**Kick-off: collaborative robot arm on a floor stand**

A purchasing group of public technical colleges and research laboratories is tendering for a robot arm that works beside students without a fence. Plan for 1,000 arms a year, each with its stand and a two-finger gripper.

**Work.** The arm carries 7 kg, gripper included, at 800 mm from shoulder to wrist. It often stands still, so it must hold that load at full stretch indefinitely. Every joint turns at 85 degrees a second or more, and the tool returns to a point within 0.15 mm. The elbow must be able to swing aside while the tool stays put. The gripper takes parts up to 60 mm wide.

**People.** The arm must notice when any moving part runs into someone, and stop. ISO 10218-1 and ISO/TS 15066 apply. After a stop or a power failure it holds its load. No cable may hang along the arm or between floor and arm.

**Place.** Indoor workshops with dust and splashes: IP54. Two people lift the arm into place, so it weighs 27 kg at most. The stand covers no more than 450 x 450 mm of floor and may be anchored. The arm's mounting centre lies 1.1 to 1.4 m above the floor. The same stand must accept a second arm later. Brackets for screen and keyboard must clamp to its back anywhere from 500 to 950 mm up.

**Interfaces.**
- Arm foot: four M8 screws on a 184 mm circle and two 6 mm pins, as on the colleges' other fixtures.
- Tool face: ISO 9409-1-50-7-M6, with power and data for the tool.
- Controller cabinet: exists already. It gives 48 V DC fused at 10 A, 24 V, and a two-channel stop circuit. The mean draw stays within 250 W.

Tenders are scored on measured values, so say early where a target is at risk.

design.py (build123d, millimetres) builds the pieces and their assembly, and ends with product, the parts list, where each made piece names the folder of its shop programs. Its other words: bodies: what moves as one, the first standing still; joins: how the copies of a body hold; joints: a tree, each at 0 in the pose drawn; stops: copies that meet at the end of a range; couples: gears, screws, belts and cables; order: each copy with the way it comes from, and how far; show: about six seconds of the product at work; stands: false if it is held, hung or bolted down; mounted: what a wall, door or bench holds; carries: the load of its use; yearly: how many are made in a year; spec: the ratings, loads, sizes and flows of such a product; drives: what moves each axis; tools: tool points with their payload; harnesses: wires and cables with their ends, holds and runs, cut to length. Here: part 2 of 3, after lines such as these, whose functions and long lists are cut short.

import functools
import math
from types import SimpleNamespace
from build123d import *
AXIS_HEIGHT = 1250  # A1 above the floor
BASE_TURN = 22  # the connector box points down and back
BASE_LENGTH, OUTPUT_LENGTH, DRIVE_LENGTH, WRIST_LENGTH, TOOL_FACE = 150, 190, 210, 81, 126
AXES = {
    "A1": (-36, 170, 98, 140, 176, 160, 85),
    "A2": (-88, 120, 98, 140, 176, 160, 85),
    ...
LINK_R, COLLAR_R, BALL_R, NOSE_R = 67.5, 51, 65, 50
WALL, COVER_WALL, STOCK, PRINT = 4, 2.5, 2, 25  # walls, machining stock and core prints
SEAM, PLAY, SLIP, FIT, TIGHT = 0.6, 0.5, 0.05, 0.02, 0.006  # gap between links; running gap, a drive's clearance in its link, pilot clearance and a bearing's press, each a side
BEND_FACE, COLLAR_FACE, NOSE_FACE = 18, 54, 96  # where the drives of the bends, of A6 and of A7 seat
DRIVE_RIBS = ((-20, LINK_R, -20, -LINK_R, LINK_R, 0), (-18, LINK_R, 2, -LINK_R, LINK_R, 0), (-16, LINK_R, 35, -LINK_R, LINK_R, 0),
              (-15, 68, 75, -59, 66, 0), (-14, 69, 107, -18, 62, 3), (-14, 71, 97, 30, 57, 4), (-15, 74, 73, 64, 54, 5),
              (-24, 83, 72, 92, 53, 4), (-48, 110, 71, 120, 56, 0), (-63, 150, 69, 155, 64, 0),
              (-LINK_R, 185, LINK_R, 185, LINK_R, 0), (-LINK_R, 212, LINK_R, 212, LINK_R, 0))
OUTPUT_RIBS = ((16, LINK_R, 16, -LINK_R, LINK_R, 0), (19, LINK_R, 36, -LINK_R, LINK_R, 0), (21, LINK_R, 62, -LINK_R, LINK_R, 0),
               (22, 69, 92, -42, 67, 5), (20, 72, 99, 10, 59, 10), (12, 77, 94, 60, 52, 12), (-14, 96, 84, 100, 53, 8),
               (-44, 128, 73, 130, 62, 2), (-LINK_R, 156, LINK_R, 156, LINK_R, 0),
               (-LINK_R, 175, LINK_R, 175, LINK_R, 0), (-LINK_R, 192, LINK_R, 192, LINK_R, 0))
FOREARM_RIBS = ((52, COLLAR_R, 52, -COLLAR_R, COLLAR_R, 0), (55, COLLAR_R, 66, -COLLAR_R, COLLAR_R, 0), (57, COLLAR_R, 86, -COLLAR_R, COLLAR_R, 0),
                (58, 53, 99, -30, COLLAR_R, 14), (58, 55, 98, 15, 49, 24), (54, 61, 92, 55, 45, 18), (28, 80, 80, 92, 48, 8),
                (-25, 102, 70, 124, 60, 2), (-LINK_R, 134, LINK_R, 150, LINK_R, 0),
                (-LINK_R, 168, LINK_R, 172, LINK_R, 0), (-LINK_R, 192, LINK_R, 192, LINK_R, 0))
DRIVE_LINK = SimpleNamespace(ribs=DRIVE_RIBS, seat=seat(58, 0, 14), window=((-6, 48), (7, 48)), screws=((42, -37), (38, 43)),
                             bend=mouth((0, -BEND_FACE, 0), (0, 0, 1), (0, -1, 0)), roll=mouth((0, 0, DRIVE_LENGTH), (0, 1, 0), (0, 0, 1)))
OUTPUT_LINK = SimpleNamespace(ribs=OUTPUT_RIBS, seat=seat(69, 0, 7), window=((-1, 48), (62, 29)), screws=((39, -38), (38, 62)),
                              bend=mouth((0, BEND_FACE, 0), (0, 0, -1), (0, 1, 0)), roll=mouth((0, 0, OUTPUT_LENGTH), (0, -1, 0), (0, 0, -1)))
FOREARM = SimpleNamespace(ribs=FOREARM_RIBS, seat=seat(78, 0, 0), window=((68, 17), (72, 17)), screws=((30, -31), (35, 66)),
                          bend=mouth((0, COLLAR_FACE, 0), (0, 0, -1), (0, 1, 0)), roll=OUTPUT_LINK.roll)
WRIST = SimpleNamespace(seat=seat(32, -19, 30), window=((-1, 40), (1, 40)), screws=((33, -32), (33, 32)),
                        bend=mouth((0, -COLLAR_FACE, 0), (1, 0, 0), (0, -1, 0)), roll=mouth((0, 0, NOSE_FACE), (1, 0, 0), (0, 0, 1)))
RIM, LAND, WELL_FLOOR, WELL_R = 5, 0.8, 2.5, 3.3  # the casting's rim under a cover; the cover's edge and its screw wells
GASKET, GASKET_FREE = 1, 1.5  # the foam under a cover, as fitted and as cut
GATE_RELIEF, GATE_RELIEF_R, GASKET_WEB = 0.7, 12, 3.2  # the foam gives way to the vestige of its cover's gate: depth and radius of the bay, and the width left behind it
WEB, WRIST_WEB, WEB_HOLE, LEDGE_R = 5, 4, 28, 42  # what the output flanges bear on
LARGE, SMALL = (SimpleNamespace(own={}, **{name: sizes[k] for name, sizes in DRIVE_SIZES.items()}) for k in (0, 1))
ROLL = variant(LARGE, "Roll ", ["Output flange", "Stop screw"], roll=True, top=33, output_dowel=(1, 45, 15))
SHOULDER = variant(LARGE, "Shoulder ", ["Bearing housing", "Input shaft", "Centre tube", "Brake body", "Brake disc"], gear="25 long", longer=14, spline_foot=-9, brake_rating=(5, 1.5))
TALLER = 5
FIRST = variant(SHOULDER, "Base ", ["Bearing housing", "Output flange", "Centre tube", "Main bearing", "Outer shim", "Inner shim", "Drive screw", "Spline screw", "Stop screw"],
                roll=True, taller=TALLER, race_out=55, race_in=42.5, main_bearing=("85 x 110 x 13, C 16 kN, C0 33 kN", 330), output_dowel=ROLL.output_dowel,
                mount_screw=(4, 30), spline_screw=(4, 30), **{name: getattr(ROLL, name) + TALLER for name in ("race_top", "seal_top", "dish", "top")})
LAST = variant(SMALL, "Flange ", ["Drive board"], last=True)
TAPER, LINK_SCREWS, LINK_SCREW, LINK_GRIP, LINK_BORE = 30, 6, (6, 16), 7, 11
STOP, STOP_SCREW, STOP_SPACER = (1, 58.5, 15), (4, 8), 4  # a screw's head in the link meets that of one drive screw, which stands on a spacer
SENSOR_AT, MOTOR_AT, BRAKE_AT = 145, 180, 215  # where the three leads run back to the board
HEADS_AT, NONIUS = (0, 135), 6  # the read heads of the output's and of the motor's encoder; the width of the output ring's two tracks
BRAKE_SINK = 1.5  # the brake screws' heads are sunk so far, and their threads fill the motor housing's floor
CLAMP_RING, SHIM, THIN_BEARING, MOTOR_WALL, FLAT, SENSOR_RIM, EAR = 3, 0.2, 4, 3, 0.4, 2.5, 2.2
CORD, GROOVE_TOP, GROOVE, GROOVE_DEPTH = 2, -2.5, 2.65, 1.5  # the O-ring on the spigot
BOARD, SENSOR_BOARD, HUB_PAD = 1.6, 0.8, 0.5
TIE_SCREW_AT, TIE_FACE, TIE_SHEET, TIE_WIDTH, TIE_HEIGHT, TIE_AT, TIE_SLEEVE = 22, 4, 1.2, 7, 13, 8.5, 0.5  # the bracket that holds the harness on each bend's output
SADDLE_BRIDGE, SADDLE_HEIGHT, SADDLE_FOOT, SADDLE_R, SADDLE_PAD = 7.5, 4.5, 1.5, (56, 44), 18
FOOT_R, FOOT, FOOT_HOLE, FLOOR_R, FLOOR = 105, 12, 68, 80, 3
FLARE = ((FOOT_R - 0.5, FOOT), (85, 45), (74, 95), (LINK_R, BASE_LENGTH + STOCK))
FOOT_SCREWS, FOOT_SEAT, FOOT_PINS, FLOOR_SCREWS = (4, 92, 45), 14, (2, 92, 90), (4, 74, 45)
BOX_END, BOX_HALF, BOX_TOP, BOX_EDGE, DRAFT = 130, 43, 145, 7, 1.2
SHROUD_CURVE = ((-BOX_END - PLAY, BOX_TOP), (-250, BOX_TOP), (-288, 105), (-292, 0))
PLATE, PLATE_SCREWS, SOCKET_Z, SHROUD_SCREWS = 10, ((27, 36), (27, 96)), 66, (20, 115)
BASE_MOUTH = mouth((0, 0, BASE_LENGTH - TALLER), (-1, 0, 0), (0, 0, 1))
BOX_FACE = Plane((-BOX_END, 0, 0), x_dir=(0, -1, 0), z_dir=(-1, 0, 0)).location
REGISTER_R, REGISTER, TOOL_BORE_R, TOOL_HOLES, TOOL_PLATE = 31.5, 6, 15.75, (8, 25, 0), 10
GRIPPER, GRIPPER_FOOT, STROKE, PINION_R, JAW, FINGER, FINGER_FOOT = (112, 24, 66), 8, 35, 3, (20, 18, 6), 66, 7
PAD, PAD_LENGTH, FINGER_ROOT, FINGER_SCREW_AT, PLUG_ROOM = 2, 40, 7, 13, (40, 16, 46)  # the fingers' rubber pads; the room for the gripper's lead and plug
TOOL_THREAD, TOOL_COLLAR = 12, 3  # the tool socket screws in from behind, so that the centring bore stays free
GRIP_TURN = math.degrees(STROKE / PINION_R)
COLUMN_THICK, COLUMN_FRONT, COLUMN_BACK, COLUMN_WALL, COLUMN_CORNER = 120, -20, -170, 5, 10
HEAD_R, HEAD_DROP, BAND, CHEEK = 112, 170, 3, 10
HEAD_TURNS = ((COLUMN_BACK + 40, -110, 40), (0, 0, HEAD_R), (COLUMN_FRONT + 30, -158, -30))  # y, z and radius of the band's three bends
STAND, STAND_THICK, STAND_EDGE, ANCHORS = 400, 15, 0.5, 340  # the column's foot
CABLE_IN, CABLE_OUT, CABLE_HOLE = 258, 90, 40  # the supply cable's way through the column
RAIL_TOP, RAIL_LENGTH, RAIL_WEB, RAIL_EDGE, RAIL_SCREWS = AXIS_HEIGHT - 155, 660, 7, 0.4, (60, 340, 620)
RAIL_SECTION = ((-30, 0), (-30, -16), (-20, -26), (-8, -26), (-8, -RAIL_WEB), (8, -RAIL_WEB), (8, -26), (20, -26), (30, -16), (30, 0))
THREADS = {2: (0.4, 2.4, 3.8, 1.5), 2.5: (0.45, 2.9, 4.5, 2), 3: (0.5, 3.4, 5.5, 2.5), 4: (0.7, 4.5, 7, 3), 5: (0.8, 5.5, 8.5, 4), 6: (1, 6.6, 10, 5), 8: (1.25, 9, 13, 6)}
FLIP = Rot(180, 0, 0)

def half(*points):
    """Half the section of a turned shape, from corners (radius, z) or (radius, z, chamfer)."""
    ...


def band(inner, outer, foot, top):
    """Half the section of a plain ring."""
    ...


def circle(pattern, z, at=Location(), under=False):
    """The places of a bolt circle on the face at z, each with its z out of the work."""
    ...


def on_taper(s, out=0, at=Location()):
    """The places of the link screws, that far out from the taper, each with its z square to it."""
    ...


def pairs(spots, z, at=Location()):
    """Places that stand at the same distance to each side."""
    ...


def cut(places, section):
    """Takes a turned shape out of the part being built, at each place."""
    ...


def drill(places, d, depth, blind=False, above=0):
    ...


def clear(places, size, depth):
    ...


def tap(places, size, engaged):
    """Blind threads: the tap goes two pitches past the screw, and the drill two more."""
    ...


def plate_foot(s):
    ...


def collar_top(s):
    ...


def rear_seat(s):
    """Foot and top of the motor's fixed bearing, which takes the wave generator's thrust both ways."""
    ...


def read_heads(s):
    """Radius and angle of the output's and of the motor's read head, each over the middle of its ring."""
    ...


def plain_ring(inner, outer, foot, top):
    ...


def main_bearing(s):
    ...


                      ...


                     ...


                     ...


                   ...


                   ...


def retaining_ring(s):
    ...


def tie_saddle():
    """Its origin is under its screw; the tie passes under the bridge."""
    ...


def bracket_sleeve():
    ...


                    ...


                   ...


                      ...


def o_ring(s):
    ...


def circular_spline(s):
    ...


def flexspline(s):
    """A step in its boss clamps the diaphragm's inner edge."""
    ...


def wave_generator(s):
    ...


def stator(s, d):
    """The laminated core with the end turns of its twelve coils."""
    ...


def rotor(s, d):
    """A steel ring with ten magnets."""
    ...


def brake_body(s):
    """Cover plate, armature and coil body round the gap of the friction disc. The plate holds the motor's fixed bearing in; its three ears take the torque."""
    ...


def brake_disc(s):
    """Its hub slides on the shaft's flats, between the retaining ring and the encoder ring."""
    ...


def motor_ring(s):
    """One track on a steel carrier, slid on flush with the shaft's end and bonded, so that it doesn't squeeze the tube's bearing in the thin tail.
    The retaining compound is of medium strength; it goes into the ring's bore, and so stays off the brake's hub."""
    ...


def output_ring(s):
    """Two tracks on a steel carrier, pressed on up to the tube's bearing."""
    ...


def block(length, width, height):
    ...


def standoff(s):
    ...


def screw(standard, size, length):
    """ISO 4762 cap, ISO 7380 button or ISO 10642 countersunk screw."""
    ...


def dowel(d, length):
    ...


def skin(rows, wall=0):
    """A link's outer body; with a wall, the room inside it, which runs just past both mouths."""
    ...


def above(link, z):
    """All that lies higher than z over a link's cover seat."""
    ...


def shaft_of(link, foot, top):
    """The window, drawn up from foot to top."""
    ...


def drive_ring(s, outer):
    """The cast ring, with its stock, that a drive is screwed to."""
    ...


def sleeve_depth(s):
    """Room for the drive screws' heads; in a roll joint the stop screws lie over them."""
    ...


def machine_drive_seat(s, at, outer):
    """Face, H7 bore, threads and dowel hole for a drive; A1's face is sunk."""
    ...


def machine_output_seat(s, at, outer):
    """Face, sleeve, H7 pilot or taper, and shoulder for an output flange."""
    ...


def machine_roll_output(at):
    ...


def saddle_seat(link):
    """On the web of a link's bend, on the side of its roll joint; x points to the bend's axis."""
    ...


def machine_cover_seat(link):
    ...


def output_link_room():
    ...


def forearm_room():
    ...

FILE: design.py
def make_output_link():
    """Links 1 and 3: they join the output of a roll drive to that of a bend drive."""
    hollow, s = output_link_room(), LARGE
    with BuildPart() as part:
        add(skin(OUTPUT_RIBS))
        add(hollow, mode=Mode.SUBTRACT)
        machine_roll_output(OUTPUT_LINK.roll)
        machine_output_seat(s, OUTPUT_LINK.bend, LINK_R)
        cut([OUTPUT_LINK.bend], band(0, s.output[1] + 5, s.top + WEB, s.top + WEB + 4))
        clear(circle(s.output, s.top + WEB, OUTPUT_LINK.bend), s.output_screw[0], WEB)
        with BuildSketch(saddle_seat(OUTPUT_LINK)):
            SlotCenterPoint((SADDLE_PAD, 0), (0, 0), SADDLE_PAD)
        extrude(amount=4, mode=Mode.SUBTRACT)
        tap([saddle_seat(OUTPUT_LINK)], 3, 6 - SADDLE_FOOT)
        machine_cover_seat(OUTPUT_LINK)
    return part.part


def make_forearm():
    """Link 5 carries the wrist from one side."""
    hollow, s = forearm_room(), SMALL
    with BuildPart() as part:
        add(skin(FOREARM_RIBS))
        add(hollow, mode=Mode.SUBTRACT)
        machine_roll_output(FOREARM.roll)
        machine_output_seat(s, FOREARM.bend, COLLAR_R)
        clear(circle(s.output, s.top + WRIST_WEB, FOREARM.bend), s.output_screw[0], WRIST_WEB)
        drill([saddle_seat(FOREARM)], 3, s.top + WRIST_WEB - sleeve_depth(s))
        machine_cover_seat(FOREARM)
    return part.part


@functools.cache
def ball(wall=0):
    """The wrist's ball with its nose and collar, as cast; with a wall, the room inside."""
    r, nose, blend = BALL_R - wall, NOSE_R - wall, 30 + wall
    waist = math.sqrt((r + blend) ** 2 - (nose + blend) ** 2)
    touch = ((nose + blend) * r / (r + blend), waist * r / (r + blend))
    tip = SMALL.spigot_r - STOCK if wall else SMALL.rim_r + STOCK
    end = [(nose, WRIST_LENGTH - 10), (tip, WRIST_LENGTH - 1), (tip, NOSE_FACE + PRINT)] if wall else [(nose, WRIST_LENGTH + 1.5), (tip, WRIST_LENGTH + 3.5), (tip, NOSE_FACE + STOCK)]
    with BuildPart() as part:
        with BuildSketch(Plane.XZ):
            with BuildLine():
                ThreePointArc((0, -r), (r, 0), touch)
                RadiusArc(touch, (nose, waist), blend)
                Polyline((nose, waist), *end, (0, end[-1][1]), (0, -r))
            make_face()
        revolve(axis=Axis.Z)
        if wall:
            split(bisect_by=Plane(WRIST.bend).offset(-12), keep=Keep.BOTTOM)
        add(Solid.revolve(band(0, tip, -20, PRINT) if wall else band(0, COLLAR_R, -20, STOCK), 360, Axis.Z).moved(WRIST.bend))
    return part.part


@functools.cache
def wrist_room():
    inside, rim = ball(WALL), above(WRIST, -RIM) - shaft_of(WRIST, -RIM - 1, 90)
    with BuildPart() as part:
        add(inside)
        add(rim, mode=Mode.SUBTRACT)
    return part.part


def make_wrist_housing():
    """Link 6 holds the drives of A6 and A7."""
    outside, hollow = ball(), wrist_room()
    with BuildPart() as part:
        add(outside)
        add(hollow, mode=Mode.SUBTRACT)
        machine_drive_seat(SMALL, WRIST.bend, COLLAR_R)
        machine_drive_seat(SMALL, WRIST.roll, NOSE_R)
        cut([Location()], band(SMALL.rim_r, NOSE_R + 1, WRIST_LENGTH, NOSE_FACE))
        machine_cover_seat(WRIST)
    return part.part


def make_tool_flange():
    """Link 7. Its z = 0 is the seat of A7's drive."""
    s, skirt, face = SMALL, WRIST_LENGTH + SEAM - NOSE_FACE, TOOL_FACE - NOSE_FACE
    shoulder, sleeve = face - REGISTER, SMALL.rim_r + PLAY
    with BuildPart() as part:
        revolve(half((sleeve, skirt, 0.8), (NOSE_R, skirt, 0.4), (NOSE_R, shoulder, 4), (REGISTER_R - TIGHT, shoulder), (REGISTER_R - TIGHT, face, 0.6), (TOOL_BORE_R, face, 0.6),
                     (TOOL_BORE_R, shoulder), (TOOL_THREAD / 2, shoulder), (TOOL_THREAD / 2, s.top), (s.spigot_r, s.top), (s.spigot_r, sleeve_depth(s), 0.4), (sleeve, sleeve_depth(s))), Axis.Z)
        drill(circle(TOOL_HOLES, face), 6, TOOL_PLATE)  # the first is the 6 H7 pin hole, the others are M6; the tool's foot shuts the spare ones
        with Locations(*circle(s.output, shoulder)):
            CounterSinkHole(THREADS[3][1] / 2, 3.36, shoulder - s.top, 90)
        drill(circle(s.output_dowel, shoulder), s.dowel[0], shoulder - s.top)
    return part.part


# ================================================================== covers
def cover_outside(link, outside):
    """A cover as a full body on its seat: the link's skin on a short land, and four screw wells on feet that set the gasket's squeeze."""
    with BuildPart() as part:
        add(outside.moved(link.seat.inverse()))
        split(bisect_by=Plane.XY.offset(GASKET + LAND))
        extrude(part.faces().filter_by(Plane.XY).sort_by(Axis.Z)[0], LAND, dir=(0, 0, -1))
        with Locations(*pairs(link.screws, 0)):
            Cylinder(WELL_R - 0.1, GASKET, align=(Align.CENTER, Align.CENTER, Align.MIN))
        cut(pairs(link.screws, 0), half((0, -1), (1.7, -1), (1.7, WELL_FLOOR), (WELL_R, WELL_FLOOR), (WELL_R + 1, 45), (0, 45)))
    return part.part


def cover_inside(link, inside):
    """The hollow under a cover, less the bosses of its wells."""
    with BuildPart() as part:
        add(inside.moved(link.seat.inverse()))
        split(bisect_by=Plane.XY.offset(GASKET + LAND + 0.2))
        extrude(part.faces().filter_by(Plane.XY).sort_by(Axis.Z)[0], LAND + 2, dir=(0, 0, -1))
        cut(pairs(link.screws, 0), half((0, -3), (WELL_R + 2.3, -3), (WELL_R + 3.5, 45), (0, 45)))
    return part.part


def cover(link, body):
    """Cut from its link's skin."""
    outside, inside = cover_outside(link, body(0)), cover_inside(link, body(COVER_WALL))
    with BuildPart() as part:
        add(outside)
        add(inside, mode=Mode.SUBTRACT)
    return part.part


def gasket(link, lid):
    """Follows the cover's edge and bosses, at its free thickness, and steps inward round the gate."""
    edge = lid.faces().filter_by(Plane.XY).sort_by(SortBy.AREA)[-1]
    bay = edge.bounding_box().min.Y + GATE_RELIEF
    with BuildPart() as part:
        extrude(edge.moved(Pos(0, 0, -GASKET)), GASKET_FREE, dir=(0, 0, 1))
        with BuildSketch(), Locations((0, bay)):
            RectangleRounded(GATE_RELIEF_R, GASKET_WEB, 1.5, align=(Align.CENTER, Align.MIN))
        extrude(amount=GASKET_FREE)
        drill([Pos(0, bay - GATE_RELIEF_R, GASKET_FREE)], 2 * GATE_RELIEF_R, GASKET_FREE, above=1)
        drill(pairs(link.screws, GASKET_FREE), 2 * WELL_R, GASKET_FREE)
    return part.part


def make_joint_cap(): return cover(DRIVE_LINK, functools.partial(skin, DRIVE_RIBS))
def make_link_cover(): return cover(OUTPUT_LINK, functools.partial(skin, OUTPUT_RIBS))
def make_forearm_cover(): return cover(FOREARM, functools.partial(skin, FOREARM_RIBS))
def make_wrist_cap(): return cover(WRIST, ball)
def make_joint_cap_gasket(): return gasket(DRIVE_LINK, make_joint_cap())
def make_link_cover_gasket(): return gasket(OUTPUT_LINK, make_link_cover())
def make_forearm_cover_gasket(): return gasket(FOREARM, make_forearm_cover())
def make_wrist_cap_gasket(): return gasket(WRIST, make_wrist_cap())


# ================================================================== base
def box_half(z, wall=0):
    """Half the width of the connector box and of the shroud at that height."""
    return BOX_HALF - wall - z * math.tan(math.radians(DRAFT))


def box_section(foot, top, wall=0, edge=0):
    with BuildSketch() as section:
        Polygon((-box_half(foot, wall), foot), (box_half(foot, wall), foot), (box_half(top, wall), top), (-box_half(top, wall), top), align=None)
        if edge:
            fillet(section.vertices() if wall else section.vertices().group_by(Axis.Y)[-1], edge)
    return section.sketch


@functools.cache
def base_outside():
    """The flared base and its connector box, as cast."""
    section = box_section(-STOCK, BOX_TOP, edge=BOX_EDGE)
    with BuildPart() as part:
        with BuildSketch(Plane.XZ):
            with BuildLine():
                Polyline(FLARE[-1], (0, FLARE[-1][1]), (0, -STOCK), (FOOT_R, -STOCK), FLARE[0])
                Spline(*FLARE)
            make_face()
        revolve(axis=Axis.Z)
        extrude(Plane.YZ * section, -BOX_END - 8)
        split(bisect_by=Plane((-BOX_END - STOCK, 0, BOX_TOP), z_dir=(1, 0, -math.tan(math.radians(DRAFT)))))
    return part.part


@functools.cache
def base_room():
    section = box_section(FOOT - 6, BOX_TOP - WALL, WALL, 3)
    flare = [(r - WALL * thicker, z) for (r, z), thicker in zip(FLARE, (1.4, 1.1, 1, 1))]
    with BuildPart() as part:
        with BuildSketch(Plane.XZ):
            with BuildLine():
                Polyline(flare[-1], (LARGE.spigot_r, BASE_LENGTH + 5), (0, BASE_LENGTH + 5), (0, -5), (FOOT_HOLE, -5), (FOOT_HOLE, FOOT - 2), flare[0])
                Spline(*flare)
            make_face()
        revolve(axis=Axis.Z)
        extrude(Plane.YZ * section, 8 - BOX_END)
        cut([BASE_MOUTH], drive_ring(FIRST, LINK_R + 3))
        cut(circle(FOOT_SCREWS, 0), band(0, 12, 0, 90))
    return part.part


def make_base():
    outside, hollow = base_outside(), base_room()
    with BuildPart() as part:
        add(outside)
        add(hollow, mode=Mode.SUBTRACT)
        split(bisect_by=Plane.XY)
        split(bisect_by=Plane(BOX_FACE), keep=Keep.BOTTOM)
        machine_drive_seat(FIRST, BASE_MOUTH, LINK_R)
        cut([Location()], band(0, FLOOR_R + 0.3, 0, FLOOR + PLAY))
        drill(circle(FLOOR_SCREWS, FLOOR + PLAY, under=True), 3, FOOT)
        drill(circle(FOOT_SCREWS, FOOT_SEAT), 15, 0, above=50)
        clear(circle(FOOT_SCREWS, FOOT_SEAT), 8, FOOT_SEAT)
        drill(circle(FOOT_PINS, 0, under=True), 6, 8, blind=True)
        drill([BOX_FACE * Pos(0, SOCKET_Z)], 25, 9)
        drill(pairs(PLATE_SCREWS, 0, BOX_FACE), 4, 9)
    return part.part


def make_base_floor():
    with BuildPart() as part:
        Cylinder(FLOOR_R, FLOOR, align=(Align.CENTER, Align.CENTER, Align.MIN))
        with Locations(*circle(FLOOR_SCREWS, FLOOR)):
            CounterSinkHole(THREADS[3][1] / 2, 3.36, FLOOR, 90)
    return part.part


def shroud_screws(wall):
    """On the shroud's cheeks, or that far inside them, seen from the box's face."""
    lean = math.radians(DRAFT)
    return [Plane((side * box_half(z), z, PLATE / 2), z_dir=(side * math.cos(lean), math.sin(lean), 0)).offset(-wall / math.cos(lean)).location
            for z in SHROUD_SCREWS for side in (1, -1)]


def make_connector_plate():
    outline = box_section(3, BOX_TOP - 5, COVER_WALL, 5)
    with BuildPart() as part:
        extrude(outline, PLATE)
        drill([Pos(0, SOCKET_Z, PLATE)], 20, PLATE)  # M20 x 1.5 for the M23 socket
        clear(pairs(PLATE_SCREWS, PLATE), 4, PLATE)
        tap(shroud_screws(COVER_WALL), 3, 8 - COVER_WALL)
    return part.part


def shroud_body(wall=0):
    """The shroud as a full body; with a wall, its hollow, open to the box and to the column."""
    (x0, top), (x1, _), (x2, z2), (x3, _) = SHROUD_CURVE
    cheeks = box_section(-10, BOX_TOP + 10, wall)
    with BuildPart() as part:
        with BuildSketch(Plane.XZ):
            with BuildLine():
                back = Bezier((x0 + wall, top - wall), (x1 + wall / 2, top - wall), (x2 + wall, z2 - wall / 2), (x3 + wall, -wall))
                Polyline(back @ 1, (x0 + wall, -wall), back @ 0)
            make_face()
        extrude(amount=BOX_HALF + 1, both=True)
        extrude(Plane.YZ * cheeks, x3 - 1, mode=Mode.INTERSECT)
        fillet(part.edges().sort_by(SortBy.LENGTH)[-2:], BOX_EDGE - wall)
    return part.part


def make_cable_shroud():
    outside, inside = shroud_body(), shroud_body(COVER_WALL)
    with BuildPart() as part:
        add(outside)
        add(inside, mode=Mode.SUBTRACT)
        drill([BOX_FACE * place for place in shroud_screws(0)], THREADS[3][1], COVER_WALL + 1, above=1)
    return part.part


def panel_socket(thread, depth, across, collar, shell, length):
    """A round socket that screws into a wall; its origin is under its hexagon."""
    with BuildPart() as part:
        with BuildSketch():
            RegularPolygon(across / 2, 6, major_radius=False)
        extrude(amount=collar)
        revolve(half((0, -depth), (thread / 2, -depth, 0.5), (thread / 2, 0), (shell / 2, 0), (shell / 2, length, 0.4), (shell / 2 - 1.5, length), (shell / 2 - 1.5, collar), (0, collar)), Axis.Z)
    return part.part


def tool_socket():
    """Its origin is on its collar, and its mouth lies flush with the floor of the centring bore."""
    mouth_z = TOOL_FACE - NOSE_FACE - REGISTER - SMALL.top
    with BuildPart() as part:
        with BuildSketch():
            RegularPolygon(7, 6, major_radius=False)
        extrude(amount=-TOOL_COLLAR)
        revolve(half((0, 0), (TOOL_THREAD / 2, 0), (TOOL_THREAD / 2, mouth_z, 0.4), (0, mouth_z)), Axis.Z)
        drill([Pos(0, 0, mouth_z)], 8, mouth_z + TOOL_COLLAR - 1)
    return part.part


# ================================================================== gripper
def gripper_body():
    width, thick, top = GRIPPER
    with BuildPart() as part:
        revolve(half((0, 0), (TOOL_BORE_R - 3, 0), (TOOL_BORE_R - 3, -4), (TOOL_BORE_R - FIT, -4, 0.5), (TOOL_BORE_R - FIT, 0),
                     (REGISTER_R, 0), (REGISTER_R, GRIPPER_FOOT, 1), (0, GRIPPER_FOOT)), Axis.Z)
        with BuildSketch(Plane.XZ) as front:
            Polygon((-26, GRIPPER_FOOT), (26, GRIPPER_FOOT), (width / 2 + 3, 36), (width / 2 + 3, top), (-width / 2 - 3, top), (-width / 2 - 3, 36), align=None)
            fillet(front.vertices().group_by(Axis.Y)[1], 20)
        extrude(amount=thick / 2, both=True)
        with Locations((0, 0, top - 8)):
            Box(width - 2, 18.1, 8.1, mode=Mode.SUBTRACT)
        with Locations((0, 0, top - 2)):
            Box(width - 2, 10.1, 4, mode=Mode.SUBTRACT)
        with Locations((0, 0, GRIPPER_FOOT)):
            Box(*PLUG_ROOM[:2], PLUG_ROOM[2] - GRIPPER_FOOT, align=(Align.CENTER, Align.CENTER, Align.MIN), mode=Mode.SUBTRACT)
        drill([Pos(0, 0, GRIPPER_FOOT)], PLUG_ROOM[1] - 1, GRIPPER_FOOT)
        clear(circle((4, TOOL_HOLES[1], 45), GRIPPER_FOOT), 6, GRIPPER_FOOT)
        drill(circle(TOOL_HOLES, 0, under=True)[:1], 6.02, 6.5)
        with Locations(Pos(width / 2, 0, top - 20) * Rot(0, 90, 0)):  # the release knob, on the motor's tail; drawn in one with the body
            Cylinder(7, 11, align=(Align.CENTER, Align.CENTER, Align.MIN))
    return part.part


def finger_screws(z, pad=0):
    """From the finger's face, or from that of its pad."""
    return [Pos(FINGER_SCREW_AT + pad, y, z) for y in (-4.5, 4.5)]


def gripper_jaw():
    """A jaw with its rack; x = 0 is the side that faces the other jaw, z = 0 the top of the gripper."""
    length, width, height = JAW
    with BuildPart() as part:
        with BuildSketch(Plane.YZ):
            for z, wide, high in ((-8, 18, 8), (-2, 10, 5), (height / 2 + 0.1, width, height - 0.2)):
                with Locations((0, z)):
                    Rectangle(wide, high)
            with Locations((-2.25, -10)):
                Rectangle(2 * PINION_R + 4.5, 5, mode=Mode.SUBTRACT)
        extrude(amount=length)
        with Locations((-STROKE / 2 - 2, PINION_R + 2, -10)):
            Box(STROKE + 4, 4, 4)
        tap(finger_screws(height, PAD), 3, 5)
    return part.part


def make_finger():
    """Its outer face is laser marked: 4 kg with flat, dry pads."""
    length = JAW[0] - PAD
    with BuildPart() as part:
        with BuildSketch(Plane.XZ) as side:
            Polygon((0, 0), (length, 0), (length, FINGER_FOOT), (FINGER_ROOT, FINGER_FOOT), (FINGER_ROOT, FINGER / 2), (4, FINGER), (0, FINGER), align=None)
            fillet(side.vertices().sort_by_distance((FINGER_ROOT, FINGER_FOOT, 0))[0], 3.1)
            fillet(side.vertices().sort_by_distance((4, FINGER, 0))[0], 3)
        extrude(amount=JAW[1] / 2, both=True)
        clear(finger_screws(FINGER_FOOT), 3, FINGER_FOOT)
    return part.part


def make_finger_pad():
    with BuildPart() as part:
        with BuildSketch():
            RectangleRounded(PAD_LENGTH, JAW[1], 2)
        extrude(amount=PAD)
    return part.part


# ================================================================== column
def head_path(inset=0):
    """The head's outline from the back of the column over the top to its front: the start, middle and end of each bend."""
    normals = [math.pi]
    for (y0, z0, r0), (y1, z1, r1) in zip(HEAD_TURNS, HEAD_TURNS[1:]):
        normals.append(math.atan2(z1 - z0, y1 - y0) + math.acos((r0 - r1) / math.hypot(y1 - y0, z1 - z0)))
    return [[(y + (r - inset) * math.cos(a), z + (r - inset) * math.sin(a)) for a in (first, (first + last) / 2, last)]
            for (y, z, r), first, last in zip(HEAD_TURNS, normals, normals[1:] + [0])]


def head_outline(inset=0):
    bends = head_path(inset)
    with BuildSketch() as outline:
        with BuildLine():
            Polyline(bends[-1][2], (COLUMN_FRONT - inset, -HEAD_DROP), (COLUMN_BACK + inset, -HEAD_DROP), bends[0][0])
            for bend in bends:
                ThreePointArc(*bend)
            for before, after in zip(bends, bends[1:]):
                Line(before[2], after[0])
        make_face()
    return outline.sketch


def make_head_band():
    outer, inner = head_outline(), head_outline(BAND)
    with BuildPart() as part:
        extrude(outer, COLUMN_THICK, dir=(0, 0, 1))
        extrude(inner, COLUMN_THICK, dir=(0, 0, 1), mode=Mode.SUBTRACT)
    return part.part


def make_head_cheek():
    """Each cheek takes the foot of an arm."""
    outline, turned = head_outline(BAND + 0.1), Rot(0, 0, 90 - BASE_TURN)
    with BuildPart() as part:
        extrude(outline, CHEEK, dir=(0, 0, 1))
        drill(circle(FOOT_SCREWS, CHEEK, turned), 8, CHEEK)
        drill(circle(FOOT_PINS, CHEEK, turned), 6, CHEEK)
    return part.part


def rail_screws(y):
    return [Pos(COLUMN_THICK / 2, y, RAIL_TOP - drop) * Rot(90, 0, 0) for drop in RAIL_SCREWS]


def cable_holes():
    """Under the shroud, low on the back, and opposite the first for a second arm."""
    turn = math.radians(BASE_TURN)
    y, z = -CABLE_IN * math.sin(turn), AXIS_HEIGHT - CABLE_IN * math.cos(turn)
    return [Pos(0, y, z) * Rot(0, -90, 0), Pos(COLUMN_THICK / 2, COLUMN_BACK, CABLE_OUT) * Rot(90, 0, 0), Pos(COLUMN_THICK, y, z) * Rot(0, 90, 0)]


COLUMN_MIDDLE = (COLUMN_THICK / 2, (COLUMN_FRONT + COLUMN_BACK) / 2)


def make_column():
    with BuildPart() as part:
        with BuildSketch(Plane((*COLUMN_MIDDLE, STAND_THICK))):
            RectangleRounded(COLUMN_THICK, COLUMN_FRONT - COLUMN_BACK, COLUMN_CORNER)
            offset(amount=-COLUMN_WALL, mode=Mode.SUBTRACT)
        extrude(amount=AXIS_HEIGHT - HEAD_DROP - STAND_THICK)
        drill(cable_holes(), CABLE_HOLE, COLUMN_WALL)
        drill(rail_screws(COLUMN_BACK), 5, COLUMN_WALL)
    return part.part


def grommet(blind=False):
    r = CABLE_HOLE / 2
    bore = [(r - 4, 0), (0, 0), (0, 2.5)] if blind else [(r - 4, 2.5, 1)]
    with BuildPart() as part:
        revolve(half(*bore, (r + 3, 2.5, 1), (r + 3, 0), (r, 0), (r, -COLUMN_WALL), (r + 2, -COLUMN_WALL), (r, -COLUMN_WALL - 2.5), (r - 4, -COLUMN_WALL - 2.5, 1)), Axis.Z)
    return part.part


def make_column_foot():
    with BuildPart() as part:
        with BuildSketch():
            RectangleRounded(STAND, STAND, 30)
            with GridLocations(ANCHORS, ANCHORS, 2, 2):
                Circle(9, mode=Mode.SUBTRACT)  # for M16 floor anchors
        extrude(amount=STAND_THICK)
        chamfer(part.edges().group_by(Axis.Z)[-1], STAND_EDGE)
    return part.part


def make_rail():
    """The track on the column's back, for the cell's screen and keyboard arms."""
    with BuildPart() as part:
        with BuildSketch():
            Polygon(*RAIL_SECTION, align=None)
        extrude(amount=-RAIL_LENGTH)
        chamfer(part.edges().filter_by(Plane.XY).filter_by(lambda edge: edge.center().Y < 0), RAIL_EDGE)  # the sawn ends, but for the edge that lies on the column
        clear([Pos(0, -RAIL_WEB, -drop) * Rot(90, 0, 0) for drop in RAIL_SCREWS], 5, RAIL_WEB)
    return part.part


# ================================================================== pieces
WHITE, BLUE, BRUSHED = "#f2f2ef", "#123f8c", "brushed stainless steel"
ALUMINIUM, HARD_ALUMINIUM, CASTING, SHAFT_STEEL, STAINLESS = "aluminium 6061-T6", "aluminium 7075-T6", "aluminium A356", "alloy steel 42CrMo4", "stainless steel 304"
# The foundry treats the castings to T6 before they are machined; their steps leave that out
pieces, shapes = {}, {}


def made(name, material, finish, **more):
    folder = name.lower().replace(" ", "_")
    pieces[name], shapes[name] = dict(folder=folder, material=material, finish=finish, **more), globals()["make_" + folder]


def bought(name, what, shape, **more):
    """A piece that several drives share is listed by the first."""
    pieces.setdefault(name, dict(bought=what, **more))
    shapes.setdefault(name, shape)


def bought_screw(name, size, length, standard="ISO4762", **more):
    bought(name, f"{standard} M{size}x{length}", lambda: screw(standard, size, length), **more)


def thread(male, size, place, length, pitch=None):
    return {"male": male, "d": size, "pitch": pitch or THREADS[size][0], "from": list(place.position), "to": list((place * Pos(0, 0, -length)).position)}


def named(s, name):
    prefix = s.own.get(name, s.prefix)
    return prefix + name[0].lower() + name[1:] if prefix else name


def list_drive_pieces(s):
    k, of = int(s.wrist), functools.partial
    for name, material, finish in (("Bearing housing", ALUMINIUM, "aluminium"), ("Outer clamp ring", HARD_ALUMINIUM, "aluminium"), ("Inner clamp ring", HARD_ALUMINIUM, "aluminium"),
                                   ("Output flange", HARD_ALUMINIUM, "aluminium"), ("Torque sensor", HARD_ALUMINIUM, "aluminium"), ("Flexspline plate", SHAFT_STEEL, "blackened steel"),
                                   ("Input shaft", SHAFT_STEEL, "steel"), ("Motor shaft", SHAFT_STEEL, "steel"), ("Brake housing", ALUMINIUM, "aluminium"),
                                   ("Centre tube", STAINLESS, "stainless steel"), ("Diaphragm", "rubber NBR", "black rubber"),
                                   ("Drive board", "FR4", "green plastic"), ("Sensor board", "FR4", "green plastic")):
        made(named(s, name), material, finish)
    for name, rings, what, grams in (("Main bearing", main_bearing, "crossed roller bearing " + s.main_bearing[0], s.main_bearing[1]),
                                     ("Front bearing", front_bearing, ("sealed ball bearing 6805-2RZ, 25 x 37 x 7", "sealed ball bearing 6802-2RZ, 15 x 24 x 5")[k], (22, 7)[k]),
                                     ("Rear bearing", rear_bearing, ("sealed ball bearing 6806-2RZ, 30 x 42 x 7", "sealed thin ball bearing 6704-2RS, 20 x 27 x 4")[k], (25, 6)[k]),
                                     ("Tube bearing", tube_bearing, ("thin ball bearing 6704-ZZ C3, 20 x 27 x 4", "thin ball bearing 6701-ZZ C3, 12 x 18 x 4")[k], (6, 3)[k])):
        for side, ring in enumerate(("inner", "outer")):
            bought(f"{named(s, name)} {ring} ring", what, lambda rings=rings, side=side: rings(s)[side], material="steel", finish="steel", grams=grams / 2)
    for name, shim, bore, rim in (("Outer shim", outer_shim, s.seal_r, s.race_out), ("Inner shim", inner_shim, s.race_in, s.neck_r)):
        bought(named(s, name), f"shim ring, bore {2 * bore:g}, chosen from {SHIM} to 0.32 in steps of 0.02", of(shim, s), material="steel", finish="steel",
               grams=round(math.pi * (rim ** 2 - bore ** 2) * SHIM * 0.0075, 1))
    bought(named(s, "Retaining ring"), f"snap ring for a {2 * s.tail_r} shaft", of(retaining_ring, s), material="spring steel", finish="steel", grams=(0.9, 0.6)[k], flexible=True)
    brake = "spring-applied holding brake 24 V {} W, {} N m".format(*s.brake_rating)
    bought(named(s, "Brake body"), brake, of(brake_body, s), material="steel", finish="blackened steel", grams=(78, 28)[k])
    bought(named(s, "Brake disc"), brake, of(brake_disc, s), material="steel", finish="brown plastic", grams=(12, 6)[k])
    bought(named(s, "Motor encoder ring"), f"magnetic encoder ring {2 * s.motor_track[1]} mm, bore {2 * s.tail_r} E7, one track, ten poles like the rotor", of(motor_ring, s),
           material="steel", finish="dark grey plastic", grams=(22, 11)[k])
    bought(named(s, "Output encoder ring"), f"magnetic encoder ring {2 * (s.tube_r + NONIUS)} mm, bore {2 * s.tube_r} N6, two tracks, nonius", of(output_ring, s),
           material="steel", finish="dark grey plastic", grams=(6, 2.4)[k])
    bought(named(s, "Output seal"), f"low-drag rotary lip seal {2 * s.neck_r:g} x {2 * s.seal_r:g}", of(output_seal, s), material="rubber NBR", finish="black rubber", grams=(3, 2)[k])
    bought(named(s, "Shaft seal"), f"rotary shaft seal G {2 * s.shaft_r:g} x {2 * s.shaft_seal[0]:g} x {s.shaft_seal[1]}", of(shaft_seal, s), material="rubber NBR", finish="black rubber", grams=1)
    bought(named(s, "Spigot O-ring"), f"ORING {2 * (s.spigot_r - GROOVE_DEPTH):g}x{CORD}", of(o_ring, s))
    bought(named(s, "Friction shim"), f"diamond-coated friction shim, bore {2 * s.hub_bore:g}", of(friction_shim, s), material="steel", finish="steel", grams=(1.1, 0.6)[k])
    size, length = s.post_screw[0], s.brake_foot - 1 - s.board
    bought(named(s, "Board standoff"), f"hexagon standoff M{size} x {length:g}, male and female", of(standoff, s), material="brass", finish="brass", grams=1,
           threads=[thread(True, size, Location(), 5), thread(False, size, Pos(0, 0, length), length - 1)])
    bought(named(s, "Dowel"), "ISO2338 {}x{}".format(*s.dowel), of(dowel, *s.dowel))
    for name, sizes in (("Drive screw", s.mount_screw), ("Clamp ring screw", s.keep_screw), ("Spline screw", s.spline_screw),
                        ("Wave generator screw", s.wave_screw), ("Brake screw", s.brake_screw), ("Output screw", s.output_screw),
                        *[("Stop screw", (s.mount_screw[0], s.mount_screw[1] + STOP_SPACER + 1))] * s.roll):
        bought_screw(named(s, name), *sizes)
    for name, sizes in (("Flexspline screw", s.cup_screw), ("Stack screw", s.stack_screw)):  # the wrist has room for low heads only
        bought_screw(named(s, name), *sizes, ("ISO4762", "ISO7380")[k])
    bought_screw(named(s, "Board screw"), *s.post_screw, "ISO7380")


def list_motor(s, d, torque, grams):
    motor = f"frameless brushless motor {d} mm, 48 V, {torque}"
    made(f"Motor housing {d}", ALUMINIUM, "aluminium")
    bought(f"Stator {d}", motor, lambda: stator(s, d), material="steel", finish="copper", grams=grams[0])
    bought(f"Rotor {d}", motor, lambda: rotor(s, d), material="steel", finish="nickel", grams=grams[1])


def gear_name(s, ratio):
    return f"{s.gear} i{ratio}"


def list_gear(s, ratio, torque, grams):
    """The sets are hollow and made to the arm maker's order, so their bores and hubs are no catalogue's"""
    size = gear_name(s, ratio)
    gear = dict(what=f"strain wave reducer set, size {s.gear}, ratio {ratio}, hollow, {torque}", material="steel", finish="steel")
    bought(f"Circular spline {size}", shape=lambda: circular_spline(s), grams=grams[0], **gear,
           threads=[thread(False, s.spline_screw[0], place, s.spline_top - s.spline_foot) for place in circle(s.spline, s.spline_top)])
    bought(f"Flexspline {size}", shape=lambda: flexspline(s), grams=grams[1], **gear)
    bought(f"Wave generator {size}", shape=lambda: wave_generator(s), grams=grams[2], **gear,
           threads=[thread(False, s.wave_screw[0], place, s.spline_top - s.spline_foot - 1) for place in circle(s.wave, s.spline_top)])


for size in (LARGE, ROLL, SHOULDER, FIRST, SMALL, LAST):
    list_drive_pieces(size)
list_motor(LARGE, 85, "1.3 N m rated, 4 N m peak", (300, 125))
list_motor(LARGE, 70, "0.7 N m rated, 2.3 N m peak", (195, 65))
list_motor(SMALL, 50, "0.27 N m rated, 0.9 N m peak", (70, 20))
list_gear(SHOULDER, 160, "140 N m mean, 229 N m peak", (165, 60, 125))
list_gear(LARGE, 160, "75 N m mean, 123 N m peak", (135, 40, 100))
list_gear(LARGE, 100, "75 N m mean, 110 N m peak", (135, 40, 100))
list_gear(SMALL, 160, "27 N m mean, 40 N m peak", (55, 17, 35))
for name in ("Column", "Column foot", "Head band", "Head cheek"):
    made(name, STAINLESS, BRUSHED)
for name in ("Base", "Output link", "Drive link", "Forearm"):
    made(name, CASTING, WHITE + " paint")
made("Cable shroud", "ABS", WHITE + " plastic")
for name, colour in (("Link cover", WHITE), ("Forearm cover", WHITE), ("Joint cap", BLUE), ("Wrist cap", BLUE)):
    made(name, "ABS", colour + " plastic")
    made(name + " gasket", "foam", colour + " plastic")  # soft, with closed cells
made("Wrist housing", CASTING, BLUE + " paint")
for name in ("Tool flange", "Connector plate", "Base floor", "Finger"):
    made(name, ALUMINIUM, "aluminium")
made("Finger pad", "rubber NBR", "black rubber")
made("Rail", "aluminium 6063-T6", "aluminium")
made("Tie bracket", STAINLESS, "stainless steel")
bought("Bracket sleeve", "adhesive-lined heat-shrink sleeve 9/3, 11 long", bracket_sleeve, material="polyolefin", finish="black rubber", grams=0.1)
bought("Tie saddle", "cable tie saddle for an M3 screw", tie_saddle, material="PA6", finish="black plastic", grams=0.3)

bought("Stop spacer", f"hardened spacer for M4, {STOP_SPACER} long", lambda: plain_ring(2.1, THREADS[4][2] / 2, 0, STOP_SPACER), material="steel", finish="blackened steel", grams=0.8)
bought("Grommet", f"cable grommet for a {CABLE_HOLE} hole in a {COLUMN_WALL} wall", grommet, material="rubber EPDM", finish="black rubber", grams=7)
bought("Blind grommet", f"blind grommet for a {CABLE_HOLE} hole in a {COLUMN_WALL} wall", lambda: grommet(True), material="rubber EPDM", finish="black rubber", grams=9.5)
bought("Strain gauge", "foil strain gauge 1000 ohm with solder tabs", lambda: block(2.5, 0.2, 5), material="polyimide", finish="orange plastic", grams=0.01)
bought("Read head", "magnetic angle encoder read head, off axis, 14 bit, SPI, 3.3 V", lambda: block(3, 3, 1), material="plastic", finish="black plastic", grams=0.03)
bought("Nonius read head", "absolute magnetic encoder read head for two tracks, 17 bit, SPI, 3.3 V", lambda: block(5, 5, 1), material="plastic", finish="black plastic", grams=0.07)
bought("Supply socket", "M23 panel socket, 9 poles, 20 A, with leads", lambda: panel_socket(20, PLATE, 25, 4, 23, 20), material="brass", finish="nickel", grams=55,
       threads=[thread(True, 20, Location(), PLATE, 1.5)])
bought("Tool socket", "M8 flush socket, 4 poles, 4 A, for rear mounting, with potted leads", tool_socket, material="brass", finish="nickel", grams=5,
       threads=[thread(True, TOOL_THREAD, FLIP, TOOL_FACE - NOSE_FACE - REGISTER - SMALL.top, 1)])
GRIPPER_UNIT = "parallel gripper with self-locking servo gear motor 24 V 15 W, rack and pinion, 80 N, reports width and stall by RS-485, push-and-turn release knob"
bought("Gripper body", GRIPPER_UNIT, gripper_body, material="aluminium", finish="#26282b paint", grams=420)
bought("Gripper jaw", GRIPPER_UNIT, gripper_jaw, material="steel", finish="steel", grams=40, threads=[thread(False, 3, place, 6) for place in finger_screws(JAW[2], PAD)])
bought("Gripper pinion", GRIPPER_UNIT, lambda: dowel(2 * (PINION_R - FIT), 4), material="steel", finish="steel", grams=1)
bought("Locating pin", "ISO2338 6x12", lambda: dowel(6, 12))
bought_screw("Foot screw", 8, 25)
bought_screw("Rail screw", 5, 12)
bought_screw("Gripper screw", 6, 16)
bought_screw("Plate screw", 4, 18)
bought_screw("Finger screw", 3, 12)
bought_screw("Link screw", *LINK_SCREW, finish=WHITE + " paint")
bought_screw("Link stop screw", *STOP_SCREW)
bought_screw("Cover screw", 3, 8, "ISO7380", finish="zinc steel")
bought_screw("Bracket screw", 3, 6, "ISO7380")
bought_screw("Countersunk screw", 3, 8, "ISO10642", finish="zinc steel")

# ================================================================== places
# Each link's frame stands on its joint; the roll joints A3 and A5 are zeroed half a turn round, so the bends lie on alternate sides.
LINKS = ("base", "link 1", "link 2", "link 3", "link 4", "link 5", "link 6", "link 7")
frames = [Plane((0, 0, AXIS_HEIGHT), x_dir=(0, math.sin(math.radians(BASE_TURN)), math.cos(math.radians(BASE_TURN))), z_dir=(-1, 0, 0)).location]
for (axis, (angle, *_)), length in zip(AXES.items(), (BASE_LENGTH, *(OUTPUT_LENGTH, DRIVE_LENGTH) * 2, OUTPUT_LENGTH, WRIST_LENGTH)):
    frames.append(frames[-1] * Pos(0, 0, length) * (Rot(0, angle, 0) if axis in ("A2", "A4", "A6") else Rot(0, 0, angle + 180 * (axis in ("A3", "A5")))))
shell_at = [frame * Pos(0, 0, OUTPUT_LENGTH) * FLIP if k in (1, 3, 5) else frame for k, frame in enumerate(frames[:7])] + [frames[7] * Pos(0, 0, NOSE_FACE - WRIST_LENGTH)]
tool_at = frames[7] * Pos(0, 0, TOOL_FACE - WRIST_LENGTH)
# size; the link that holds the housing, and where; the link on the output, and where
UNITS = {axis: SimpleNamespace(s=s, holder=LINKS[a], at=shell_at[a] * held, driven=LINKS[b], out=shell_at[b] * out) for axis, (s, a, held, b, out) in zip(AXES, (
    (FIRST, 0, BASE_MOUTH, 1, OUTPUT_LINK.roll * Pos(0, 0, -TALLER)), (SHOULDER, 2, DRIVE_LINK.bend, 1, OUTPUT_LINK.bend), (ROLL, 2, DRIVE_LINK.roll, 3, OUTPUT_LINK.roll),
    (LARGE, 4, DRIVE_LINK.bend, 3, OUTPUT_LINK.bend), (ROLL, 4, DRIVE_LINK.roll, 5, FOREARM.roll), (SMALL, 6, WRIST.bend, 5, FOREARM.bend), (LAST, 6, WRIST.roll, 7, Location())))}
STOP_PLACES = {"A1": 3, "A3": 0, "A5": 0}  # the drive screw that lies opposite the link's stop screw at mid travel

places, bodies, joins, joints, couples, drives = {}, {link: [] for link in LINKS}, [], [], [], []


def put(piece, body, *where):
    """Sets copies of a piece on a body, and gives their names."""
    first = len(places.setdefault(piece, []))
    places[piece] += where
    names = [f"{piece}-{first + k + 1}" for k in range(len(where))]
    bodies.setdefault(body, []).extend(names)
    return names


def join(how, these, that):
    joins.extend([one, that[0], how] for one in these)


def point(at, x=0, y=0, z=0):
    return [round(v, 4) for v in (at * Pos(x, y, z)).position]


def way(at, x=0, y=0, z=0):
    return [round(v, 8) for v in ((at * Pos(x, y, z)).position - at.position).normalized()]


def step(names, at=None, side=1, travel=40):
    """These copies come in along the z of that place, from above or from below."""
    return {"put": names} if at is None else {"put": names, "from": way(at, z=side), "travel": travel}


def group(name, steps, at, side=1, travel=40):
    return [{"group": name, "steps": steps}, step(["@" + name], at, side, travel)]


def fit_drive(axis):
    """Sets every piece of one drive unit, and gives the steps that build it and screw it into its link."""
    u, (angle, limit, speed, rated, peak, ratio, d) = UNITS[axis], AXES[axis]
    s, at, out, spinning, gear = u.s, u.at, u.out, f"{axis} rotor", gear_name(u.s, ratio)
    u.rear, out_rear = (place * Pos(0, 0, -s.longer) for place in (at, out))
    turned, board_at, low = u.rear * Rot(0, 0, SENSOR_AT), u.rear * Pos(0, 0, s.board) * FLIP, s.sensor_foot - HUB_PAD
    fixed = lambda name, *where: put(named(s, name), u.holder, *(where or [at]))
    fast = lambda name, *where: put(named(s, name), spinning, *(where or [at]))
    slow = lambda name, *where: put(named(s, name), u.driven, *(where or [out]))
    bearing = lambda name, *rings: [put(f"{named(s, name)} {ring} ring", *where) for ring, where in zip(("inner", "outer"), rings)]
    top, under = (functools.partial(step, at=at, side=side, travel=125) for side in (1, -1))

    case, coils = put(f"Motor housing {d}", u.holder, u.rear), put(f"Stator {d}", u.holder, u.rear)
    shaft, magnets = fast("Motor shaft", u.rear), put(f"Rotor {d}", spinning, u.rear)
    rear_at, front_z, tube_z = u.rear * Pos(0, 0, rear_seat(s)[0]), Pos(0, 0, s.front), Pos(0, 0, s.tail_end)
    rear_in, rear_out = bearing("Rear bearing", (spinning, rear_at), (u.holder, rear_at))
    brake, disc, brake_case = fixed("Brake body", u.rear), fast("Brake disc", u.rear), fixed("Brake housing", u.rear)
    tube_in, tube_out = bearing("Tube bearing", (u.driven, out_rear * tube_z), (spinning, u.rear * tube_z))
    fast_ring = fast("Motor encoder ring", u.rear)
    # The tube's bearing is pressed into the shaft's tail while its nose still stands free on the anvil, so no press loads the fixed bearing.
    motor = [step(case), top(coils), *group(f"{axis} motor shaft", [step(shaft), top(magnets)], at, 1, 70), under(rear_in + rear_out), under(fast("Retaining ring", rear_at)),
             under(brake + disc), under(brake_case), under(fixed("Brake screw", *circle(s.brake, s.brake_foot - 1 + BRAKE_SINK, u.rear, under=True))), under(tube_in + tube_out), under(fast_ring)]

    sensor, ring_board = fixed("Torque sensor", turned), fixed("Sensor board", turned * Pos(0, 0, low) * FLIP)
    gauges = put("Strain gauge", u.holder, *[spoke * Pos(0, side * (s.waist / 2 + 0.1)) for spoke in circle((4, s.gauge_r, 0), low, turned) for side in (1, -1)])
    plate, seal = fixed("Flexspline plate", turned), fixed("Shaft seal", u.rear * Pos(0, 0, plate_foot(s) + s.plate) * FLIP)
    sensing = [step(sensor), under(gauges), under(ring_board), top(fixed("Friction shim", turned)), top(fixed("Diaphragm", u.rear * Pos(0, 0, s.sensor_top))),
               top(put(f"Flexspline {gear}", u.holder, at * Rot(0, 0, SENSOR_AT))), top(plate), top(seal), top(fixed("Flexspline screw", *circle(s.cup, plate_foot(s) + s.plate, turned)))]
    housing, pin = fixed("Bearing housing"), fixed("Dowel", *circle(s.mount_dowel, -s.dowel[1] / 2, at))
    stack = [*group(f"{axis} housing", [step(housing), under(fixed("Spigot O-ring", at * Pos(0, 0, GROOVE_TOP - GROOVE / 2))), under(pin)], at, 1, 50),
             under(fixed("Stack screw", *circle(s.stack, s.motor_flange, turned, under=True)))]

    # The circular spline goes over the flexspline while that is still round, and the wave generator into both, in plain sight.
    quill, wave, spline = fast("Input shaft"), put(f"Wave generator {gear}", spinning, at), put(f"Circular spline {gear}", u.driven, out)
    front_in, front_out = bearing("Front bearing", (spinning, at * front_z), (u.driven, out * front_z))
    entry = [step(quill), under(wave), top(fast("Wave generator screw", *circle(s.wave, collar_top(s), at))), top(front_in + front_out)]

    flange, tube, raised, race_z = slow("Output flange"), slow("Centre tube"), at * Pos(0, 0, s.taller), Pos(0, 0, s.race_foot)
    clamp, lip, out_pin = fixed("Outer clamp ring", raised), fixed("Output seal", raised), slow("Dowel", *circle(s.output_dowel, s.top - s.dowel[1] / 2, out))
    main_in, main_out = bearing("Main bearing", (u.driven, out * race_z), (u.holder, at * race_z))
    output = [step(flange), top(out_pin), *group(f"{axis} seal", [step(clamp), under(lip)], at, -1), under(slow("Inner shim")), under(main_in + main_out),
              under(slow("Inner clamp ring"))]

    # The centre tube goes in through the closed unit, with a sleeve behind its bearing's inner ring; its head then takes the anvil for the output's encoder ring.
    slow_ring, board = slow("Output encoder ring", out_rear), fixed("Drive board", board_at)
    heads = [put(name, u.holder, *circle((1, *spot), s.board, u.rear))[0] for name, spot in zip(("Nonius read head", "Read head"), read_heads(s))]
    back = [top(tube), under(slow_ring), under(fixed("Board standoff", *circle(s.post, s.brake_foot - 1, u.rear, under=True))),
            *group(f"{axis} board", [step(board), top(heads)], at, -1), under(fixed("Board screw", *circle(s.post, BOARD, board_at)))]
    if not (s.roll or s.last):
        bracket, u.sleeve = (put(name, u.driven, out * Pos(0, 0, s.dish)) for name in ("Tie bracket", "Bracket sleeve"))
        back += [*group(f"{axis} bracket", [step(bracket), top(u.sleeve)], at), top(put("Bracket screw", u.driven, out * Pos(TIE_SCREW_AT, 0, s.dish + TIE_SHEET)))]
        join("glue", u.sleeve, bracket)

    # The brake's friction disc floats on its hub, and is drawn in one with it
    for these, that in ((coils, case), (magnets + fast_ring, shaft), (gauges, sensor), (ring_board, sensor), (tube, flange)):
        join("glue", these, that)
    # Dowels and seals are sold oversize, and drawn at their nominal size
    for these, that in ((rear_in + quill + tube_out, shaft), (tube_in + slow_ring, tube), (front_in, quill), (out_pin, flange), (seal, plate), (lip, clamp), (pin, housing)):
        join("press", these, that)
    join("solder", gauges, ring_board)  # by short slack leads, which aren't drawn
    join("solder", heads, board)

    k = int(axis[1])
    line = dict(type="hinge", at=point(at, z=(s.race_foot + s.race_top) / 2), axis=way(frames[k], y=1 - k % 2, z=k % 2))
    joints.append(dict(name=axis, on=LINKS[k - 1], moves=LINKS[k], range=[-limit - angle, limit - angle], **line))
    joints.append(dict(name=spinning, type="hinge", on=u.holder, moves=spinning, at=point(rear_at, z=s.rear_bearing[1] / 2), axis=way(at, z=1)))
    couples.append(dict(follows=spinning, drive=axis, ratio=ratio + 1, between=wave + spline, unit=True))  # the flexspline stands, the circular spline turns
    drives.append(dict(joint=axis, by=coils + magnets, rated=rated, peak=peak, speed=speed, brake=True))
    u.board, u.sensor_board, u.stator, u.brake, u.board_at = board[0], ring_board[0], coils[0], brake[0], board_at

    unit = [*motor, *group(f"{axis} sensor", sensing, at), *stack, top(spline), *group(f"{axis} input", entry, at, 1, 85), top(fixed("Outer shim")),
            *group(f"{axis} output", output, at, 1, 125), top(fixed("Clamp ring screw", *circle(s.keep, s.race_top + CLAMP_RING, at))),
            top(slow("Spline screw", *circle(s.spline, s.dish, out))), *back]
    seats, stop = circle(s.mount, s.race_top + CLAMP_RING, at), []
    if s.roll:
        place = seats.pop(STOP_PLACES[axis])
        stop = [top(put("Stop spacer", u.holder, place)), top(fixed("Stop screw", place * Pos(0, 0, STOP_SPACER)))]
    screws = fixed("Drive screw", *seats)
    u.built, u.seated = back[-1]["put"][0], screws[0]
    return [*group(f"{axis} drive", unit, at, 1, 125), top(screws), *stop]


def fit_output_link(piece, link, k):
    """With its stop screw and its tie saddle, onto the taper of a roll joint."""
    roll, saddle_at, u = shell_at[k] * link.roll, shell_at[k] * saddle_seat(link), UNITS[f"A{k}"]
    u.saddle, u.saddle_at = put("Tie saddle", LINKS[k], saddle_at), saddle_at
    casting = [step(put(piece, LINKS[k], shell_at[k])), step(put("Link stop screw", LINKS[k], *circle(STOP, sleeve_depth(ROLL), roll, under=True)), roll, -1),
               step(u.saddle, saddle_at), step(put("Bracket screw", LINKS[k], saddle_at * Pos(0, 0, SADDLE_FOOT)), saddle_at)]
    return [*group(LINKS[k], casting, frames[k], travel=60), *[step(put("Link screw", LINKS[k], place), place) for place in on_taper(ROLL, LINK_GRIP, roll)]]


def output_screws(axis, web):
    u = UNITS[axis]
    screws = put(named(u.s, "Output screw"), u.driven, *circle(u.s.output, u.s.top + web, u.out))
    u.joined = screws[0]
    return [step(screws, u.out, travel=60)]


def fit_cover(piece, link, k):
    at = shell_at[k] * link.seat
    return [step(put(piece + " gasket", LINKS[k], at), at), step(put(piece, LINKS[k], at), at), step(put("Cover screw", LINKS[k], *pairs(link.screws, WELL_FLOOR, at)), at)]


def fit_column():
    head_at, back = Plane((0, 0, AXIS_HEIGHT), x_dir=(0, 1, 0), z_dir=(1, 0, 0)).location, Rot(90, 0, 0)
    foot, column = put("Column foot", "base", Pos(*COLUMN_MIDDLE)), put("Column", "base", Location())
    hoop, cheeks = put("Head band", "base", head_at), put("Head cheek", "base", head_at, head_at * Pos(0, 0, COLUMN_THICK - CHEEK))
    join("weld", foot + hoop + cheeks, column)
    join("weld", cheeks, hoop)
    return [step(foot), step(column, Location()), step(hoop, Location()), step(cheeks[:1], head_at, -1), step(cheeks[1:], head_at),
            step(put("Rail", "base", Pos(COLUMN_THICK / 2, COLUMN_BACK, RAIL_TOP)), back), step(put("Rail screw", "base", *rail_screws(COLUMN_BACK - RAIL_WEB)), back),
            *[step(put(piece, "base", place), place) for piece, place in zip(("Grommet", "Grommet", "Blind grommet"), cable_holes())]]


def fit_base():
    at, box = frames[0], frames[0] * BOX_FACE
    pins = put("Locating pin", "base", *circle(FOOT_PINS, -6, at))
    join("press", pins, ["Head cheek-1"])
    base = [step(put("Base", "base", at)), *fit_drive("A1"), step(put("Connector plate", "base", box), box), step(put("Plate screw", "base", *pairs(PLATE_SCREWS, PLATE, box)), box),
            step(put("Supply socket", "base", box * Pos(0, SOCKET_Z, PLATE)), box), step(put("Base floor", "base", at * Pos(0, 0, FLOOR + PLAY) * FLIP), at, -1),
            step(put("Countersunk screw", "base", *circle(FLOOR_SCREWS, PLAY, at, under=True)), at, -1)]
    return [step(pins, at), *group("base", base, at), step(put("Foot screw", "base", *circle(FOOT_SCREWS, FOOT_SEAT, at)), at, travel=80)]


def fit_limb(k):
    """An output link, and on it the drive link with its two drives."""
    bend, roll = f"A{k + 1}", f"A{k + 2}"
    inner = [step(put("Drive link", LINKS[k + 1], shell_at[k + 1])), *fit_drive(roll), *fit_drive(bend)]
    return [*fit_output_link("Output link", OUTPUT_LINK, k), *group(LINKS[k + 1], inner, UNITS[bend].at, -1, 60), *output_screws(bend, WEB)]


def fit_wrist():
    at = shell_at[7]
    inner = [step(put("Wrist housing", "link 6", shell_at[6])), *fit_drive("A7"), *fit_drive("A6")]
    flange = [step(put("Tool flange", "link 7", at)), step(put("Tool socket", "link 7", at * Pos(0, 0, SMALL.top)), at, -1)]
    return [*fit_output_link("Forearm", FOREARM, 5), *group("link 6", inner, UNITS["A6"].at, -1, 60), *output_screws("A6", WRIST_WEB),
            *group("link 7", flange, at), step(put("Countersunk screw", "link 7", *circle(SMALL.output, -REGISTER, tool_at)), at)]


def fit_gripper():
    pin, body = put("Locating pin", "link 7", circle(TOOL_HOLES, -7, tool_at)[0]), put("Gripper body", "link 7", tool_at)
    join("press", pin, ["Tool flange-1"])
    pinion = put("Gripper pinion", "pinion", pinion_at := tool_at * Pos(0, 0, GRIPPER[2] - 12.05))
    joints.append(dict(name="grip", type="hinge", on="link 7", moves="pinion", at=point(pinion_at), axis=way(tool_at, z=1), range=[0, GRIP_TURN]))
    drives.append(dict(joint="grip", by=body + pinion, rated=0.48, peak=0.48, speed=1000))
    jaws, fingers, pads, screws = [], [], [], []
    for name, turn in (("first jaw", 0), ("second jaw", 180)):
        at = tool_at * Rot(0, 0, turn) * Pos(STROKE, 0, GRIPPER[2])
        jaws += put("Gripper jaw", name, at)
        fingers += put("Finger", name, at * Pos(PAD, 0, JAW[2]))
        pads += put("Finger pad", name, at * Pos(0, 0, JAW[2] + FINGER - PAD_LENGTH / 2) * Rot(0, 90, 0))
        join("glue", pads[-1:], fingers[-1:])
        screws += put("Finger screw", name, *[at * place for place in finger_screws(JAW[2] + FINGER_FOOT, PAD)])
        joints.append(dict(name=name, type="slide", on="link 7", moves=name, at=point(at), axis=way(at, x=1), range=[-STROKE, 0]))
        couples.append(dict(follows=name, drive="grip", ratio=-STROKE / GRIP_TURN, between=jaws[-1:] + pinion, unit=True))
    return [step(pin, tool_at), step(body + pinion + jaws, tool_at), step(put("Gripper screw", "link 7", *circle((4, TOOL_HOLES[1], 45), GRIPPER_FOOT, tool_at)), tool_at, travel=90),
            step(fingers, tool_at), step(screws, tool_at, travel=80),
            *[step([pad], place, -1, 20) for pad, place in zip(pads, places["Finger pad"])]]


order = [*fit_column(), *fit_base(), *fit_limb(1), *fit_limb(3), *fit_wrist(),
         *fit_cover("Link cover", OUTPUT_LINK, 1), *fit_cover("Joint cap", DRIVE_LINK, 2), *fit_cover("Link cover", OUTPUT_LINK, 3), *fit_cover("Joint cap", DRIVE_LINK, 4),
         *fit_cover("Forearm cover", FOREARM, 5), *fit_cover("Wrist cap", WRIST, 6), step(put("Cable shroud", "base", frames[0]), frames[0], travel=160),
         *[step(put("Cover screw", "base", frames[0] * BOX_FACE * place), frames[0] * BOX_FACE * place) for place in shroud_screws(0)], *fit_gripper()]


# ================================================================== wiring
# The controller has a cabinet of its own; its cable ends at the M23 socket on the base. From there one bus chains the seven drive boards:
#   +48V   10 A on two wires, 20 A for two seconds, from the cabinet's drive supply and its slow 10 A fuse: the motors' bridges. Any one axis has its
#          rated torque at full speed (7.4 A at the shoulder); the controller shares the power out when several move. Its braking resistor stays on the rail.
#   WRIST  the same 48 V behind a 5 A fuse on A5's board, for the thinner wires of A6 and A7.
#   STOP   24 V, 2.1 A, 3 A fuse: the brakes (a 0.5 A fuse on each board), the gate drivers, and the gripper (a 1 A fuse on A7's board).
#          The cabinet's two-channel stop circuit (stop button, enabling switches) opens STOP and +48V. No turning motor can feed STOP, so the brakes
#          close, the bridges can't switch and the gripper halts, whatever the processors do.
#   +24V   0.3 A, from the cabinet's logic supply and its 2 A fuse, stays on at a stop: each board's 3.3 V.
#   GND, PE (to each drive by its board's screws), and DP, DN: one shared pair of two-wire Ethernet, terminated in the cabinet and on A7's board.
# On each board: motor on J3 (three half bridges), brake on J4 (Q7), torque sensor on J5, both encoders' read heads soldered to its underside.
# The tool has an RS-485 pair of its own, from A7's board, which reopens the gripper when its jaws stall at any width but the part's.
# The boards of A1 and A2 close their brakes whenever the arm stands still with more than the rated torque on their sensors.
# Free lengths, arm and wrist: motor, brake and sensor leads; socket to the board's tie
LENGTHS = dict(motor=(44, 42), brake=(30, 28), sensor=(60, 37), loop=(40, 30), tube=(136, 101))
MOTOR_LEADS = {85: (18, 7.2, 8), 70: (20, 5.1, 6.5), 50: (24, 2.7, 5)}  # wire gauge, amps at rated torque, and what a contact of the plug bears on that wire
BUS_CONTACT = {18: 7, 20: 5.5}  # amps, by wire gauge
ARM_AMPS, WRIST_AMPS, STOP_AMPS, LOGIC_AMPS, TOOL_AMPS = 10, 5, 2.1, 0.3, 0.7
# Free length and way of the bus through each kind of link
BASE_WAY = (130, (-95, 6, SOCKET_Z), (-45, 26, 49))
SHOULDER_WAY = (150, (28, 74, 28), (22, 48, 58), (24, 40, 100), (29, 29, 123))
DRIVE_WAY = (145, (28, 64, 32), (22, 48, 60), (24, 40, 100), (29, 29, 123))
BALL_WAY = (110, (34, 8, -17), (43, 0, 8), (36, -17, 31))
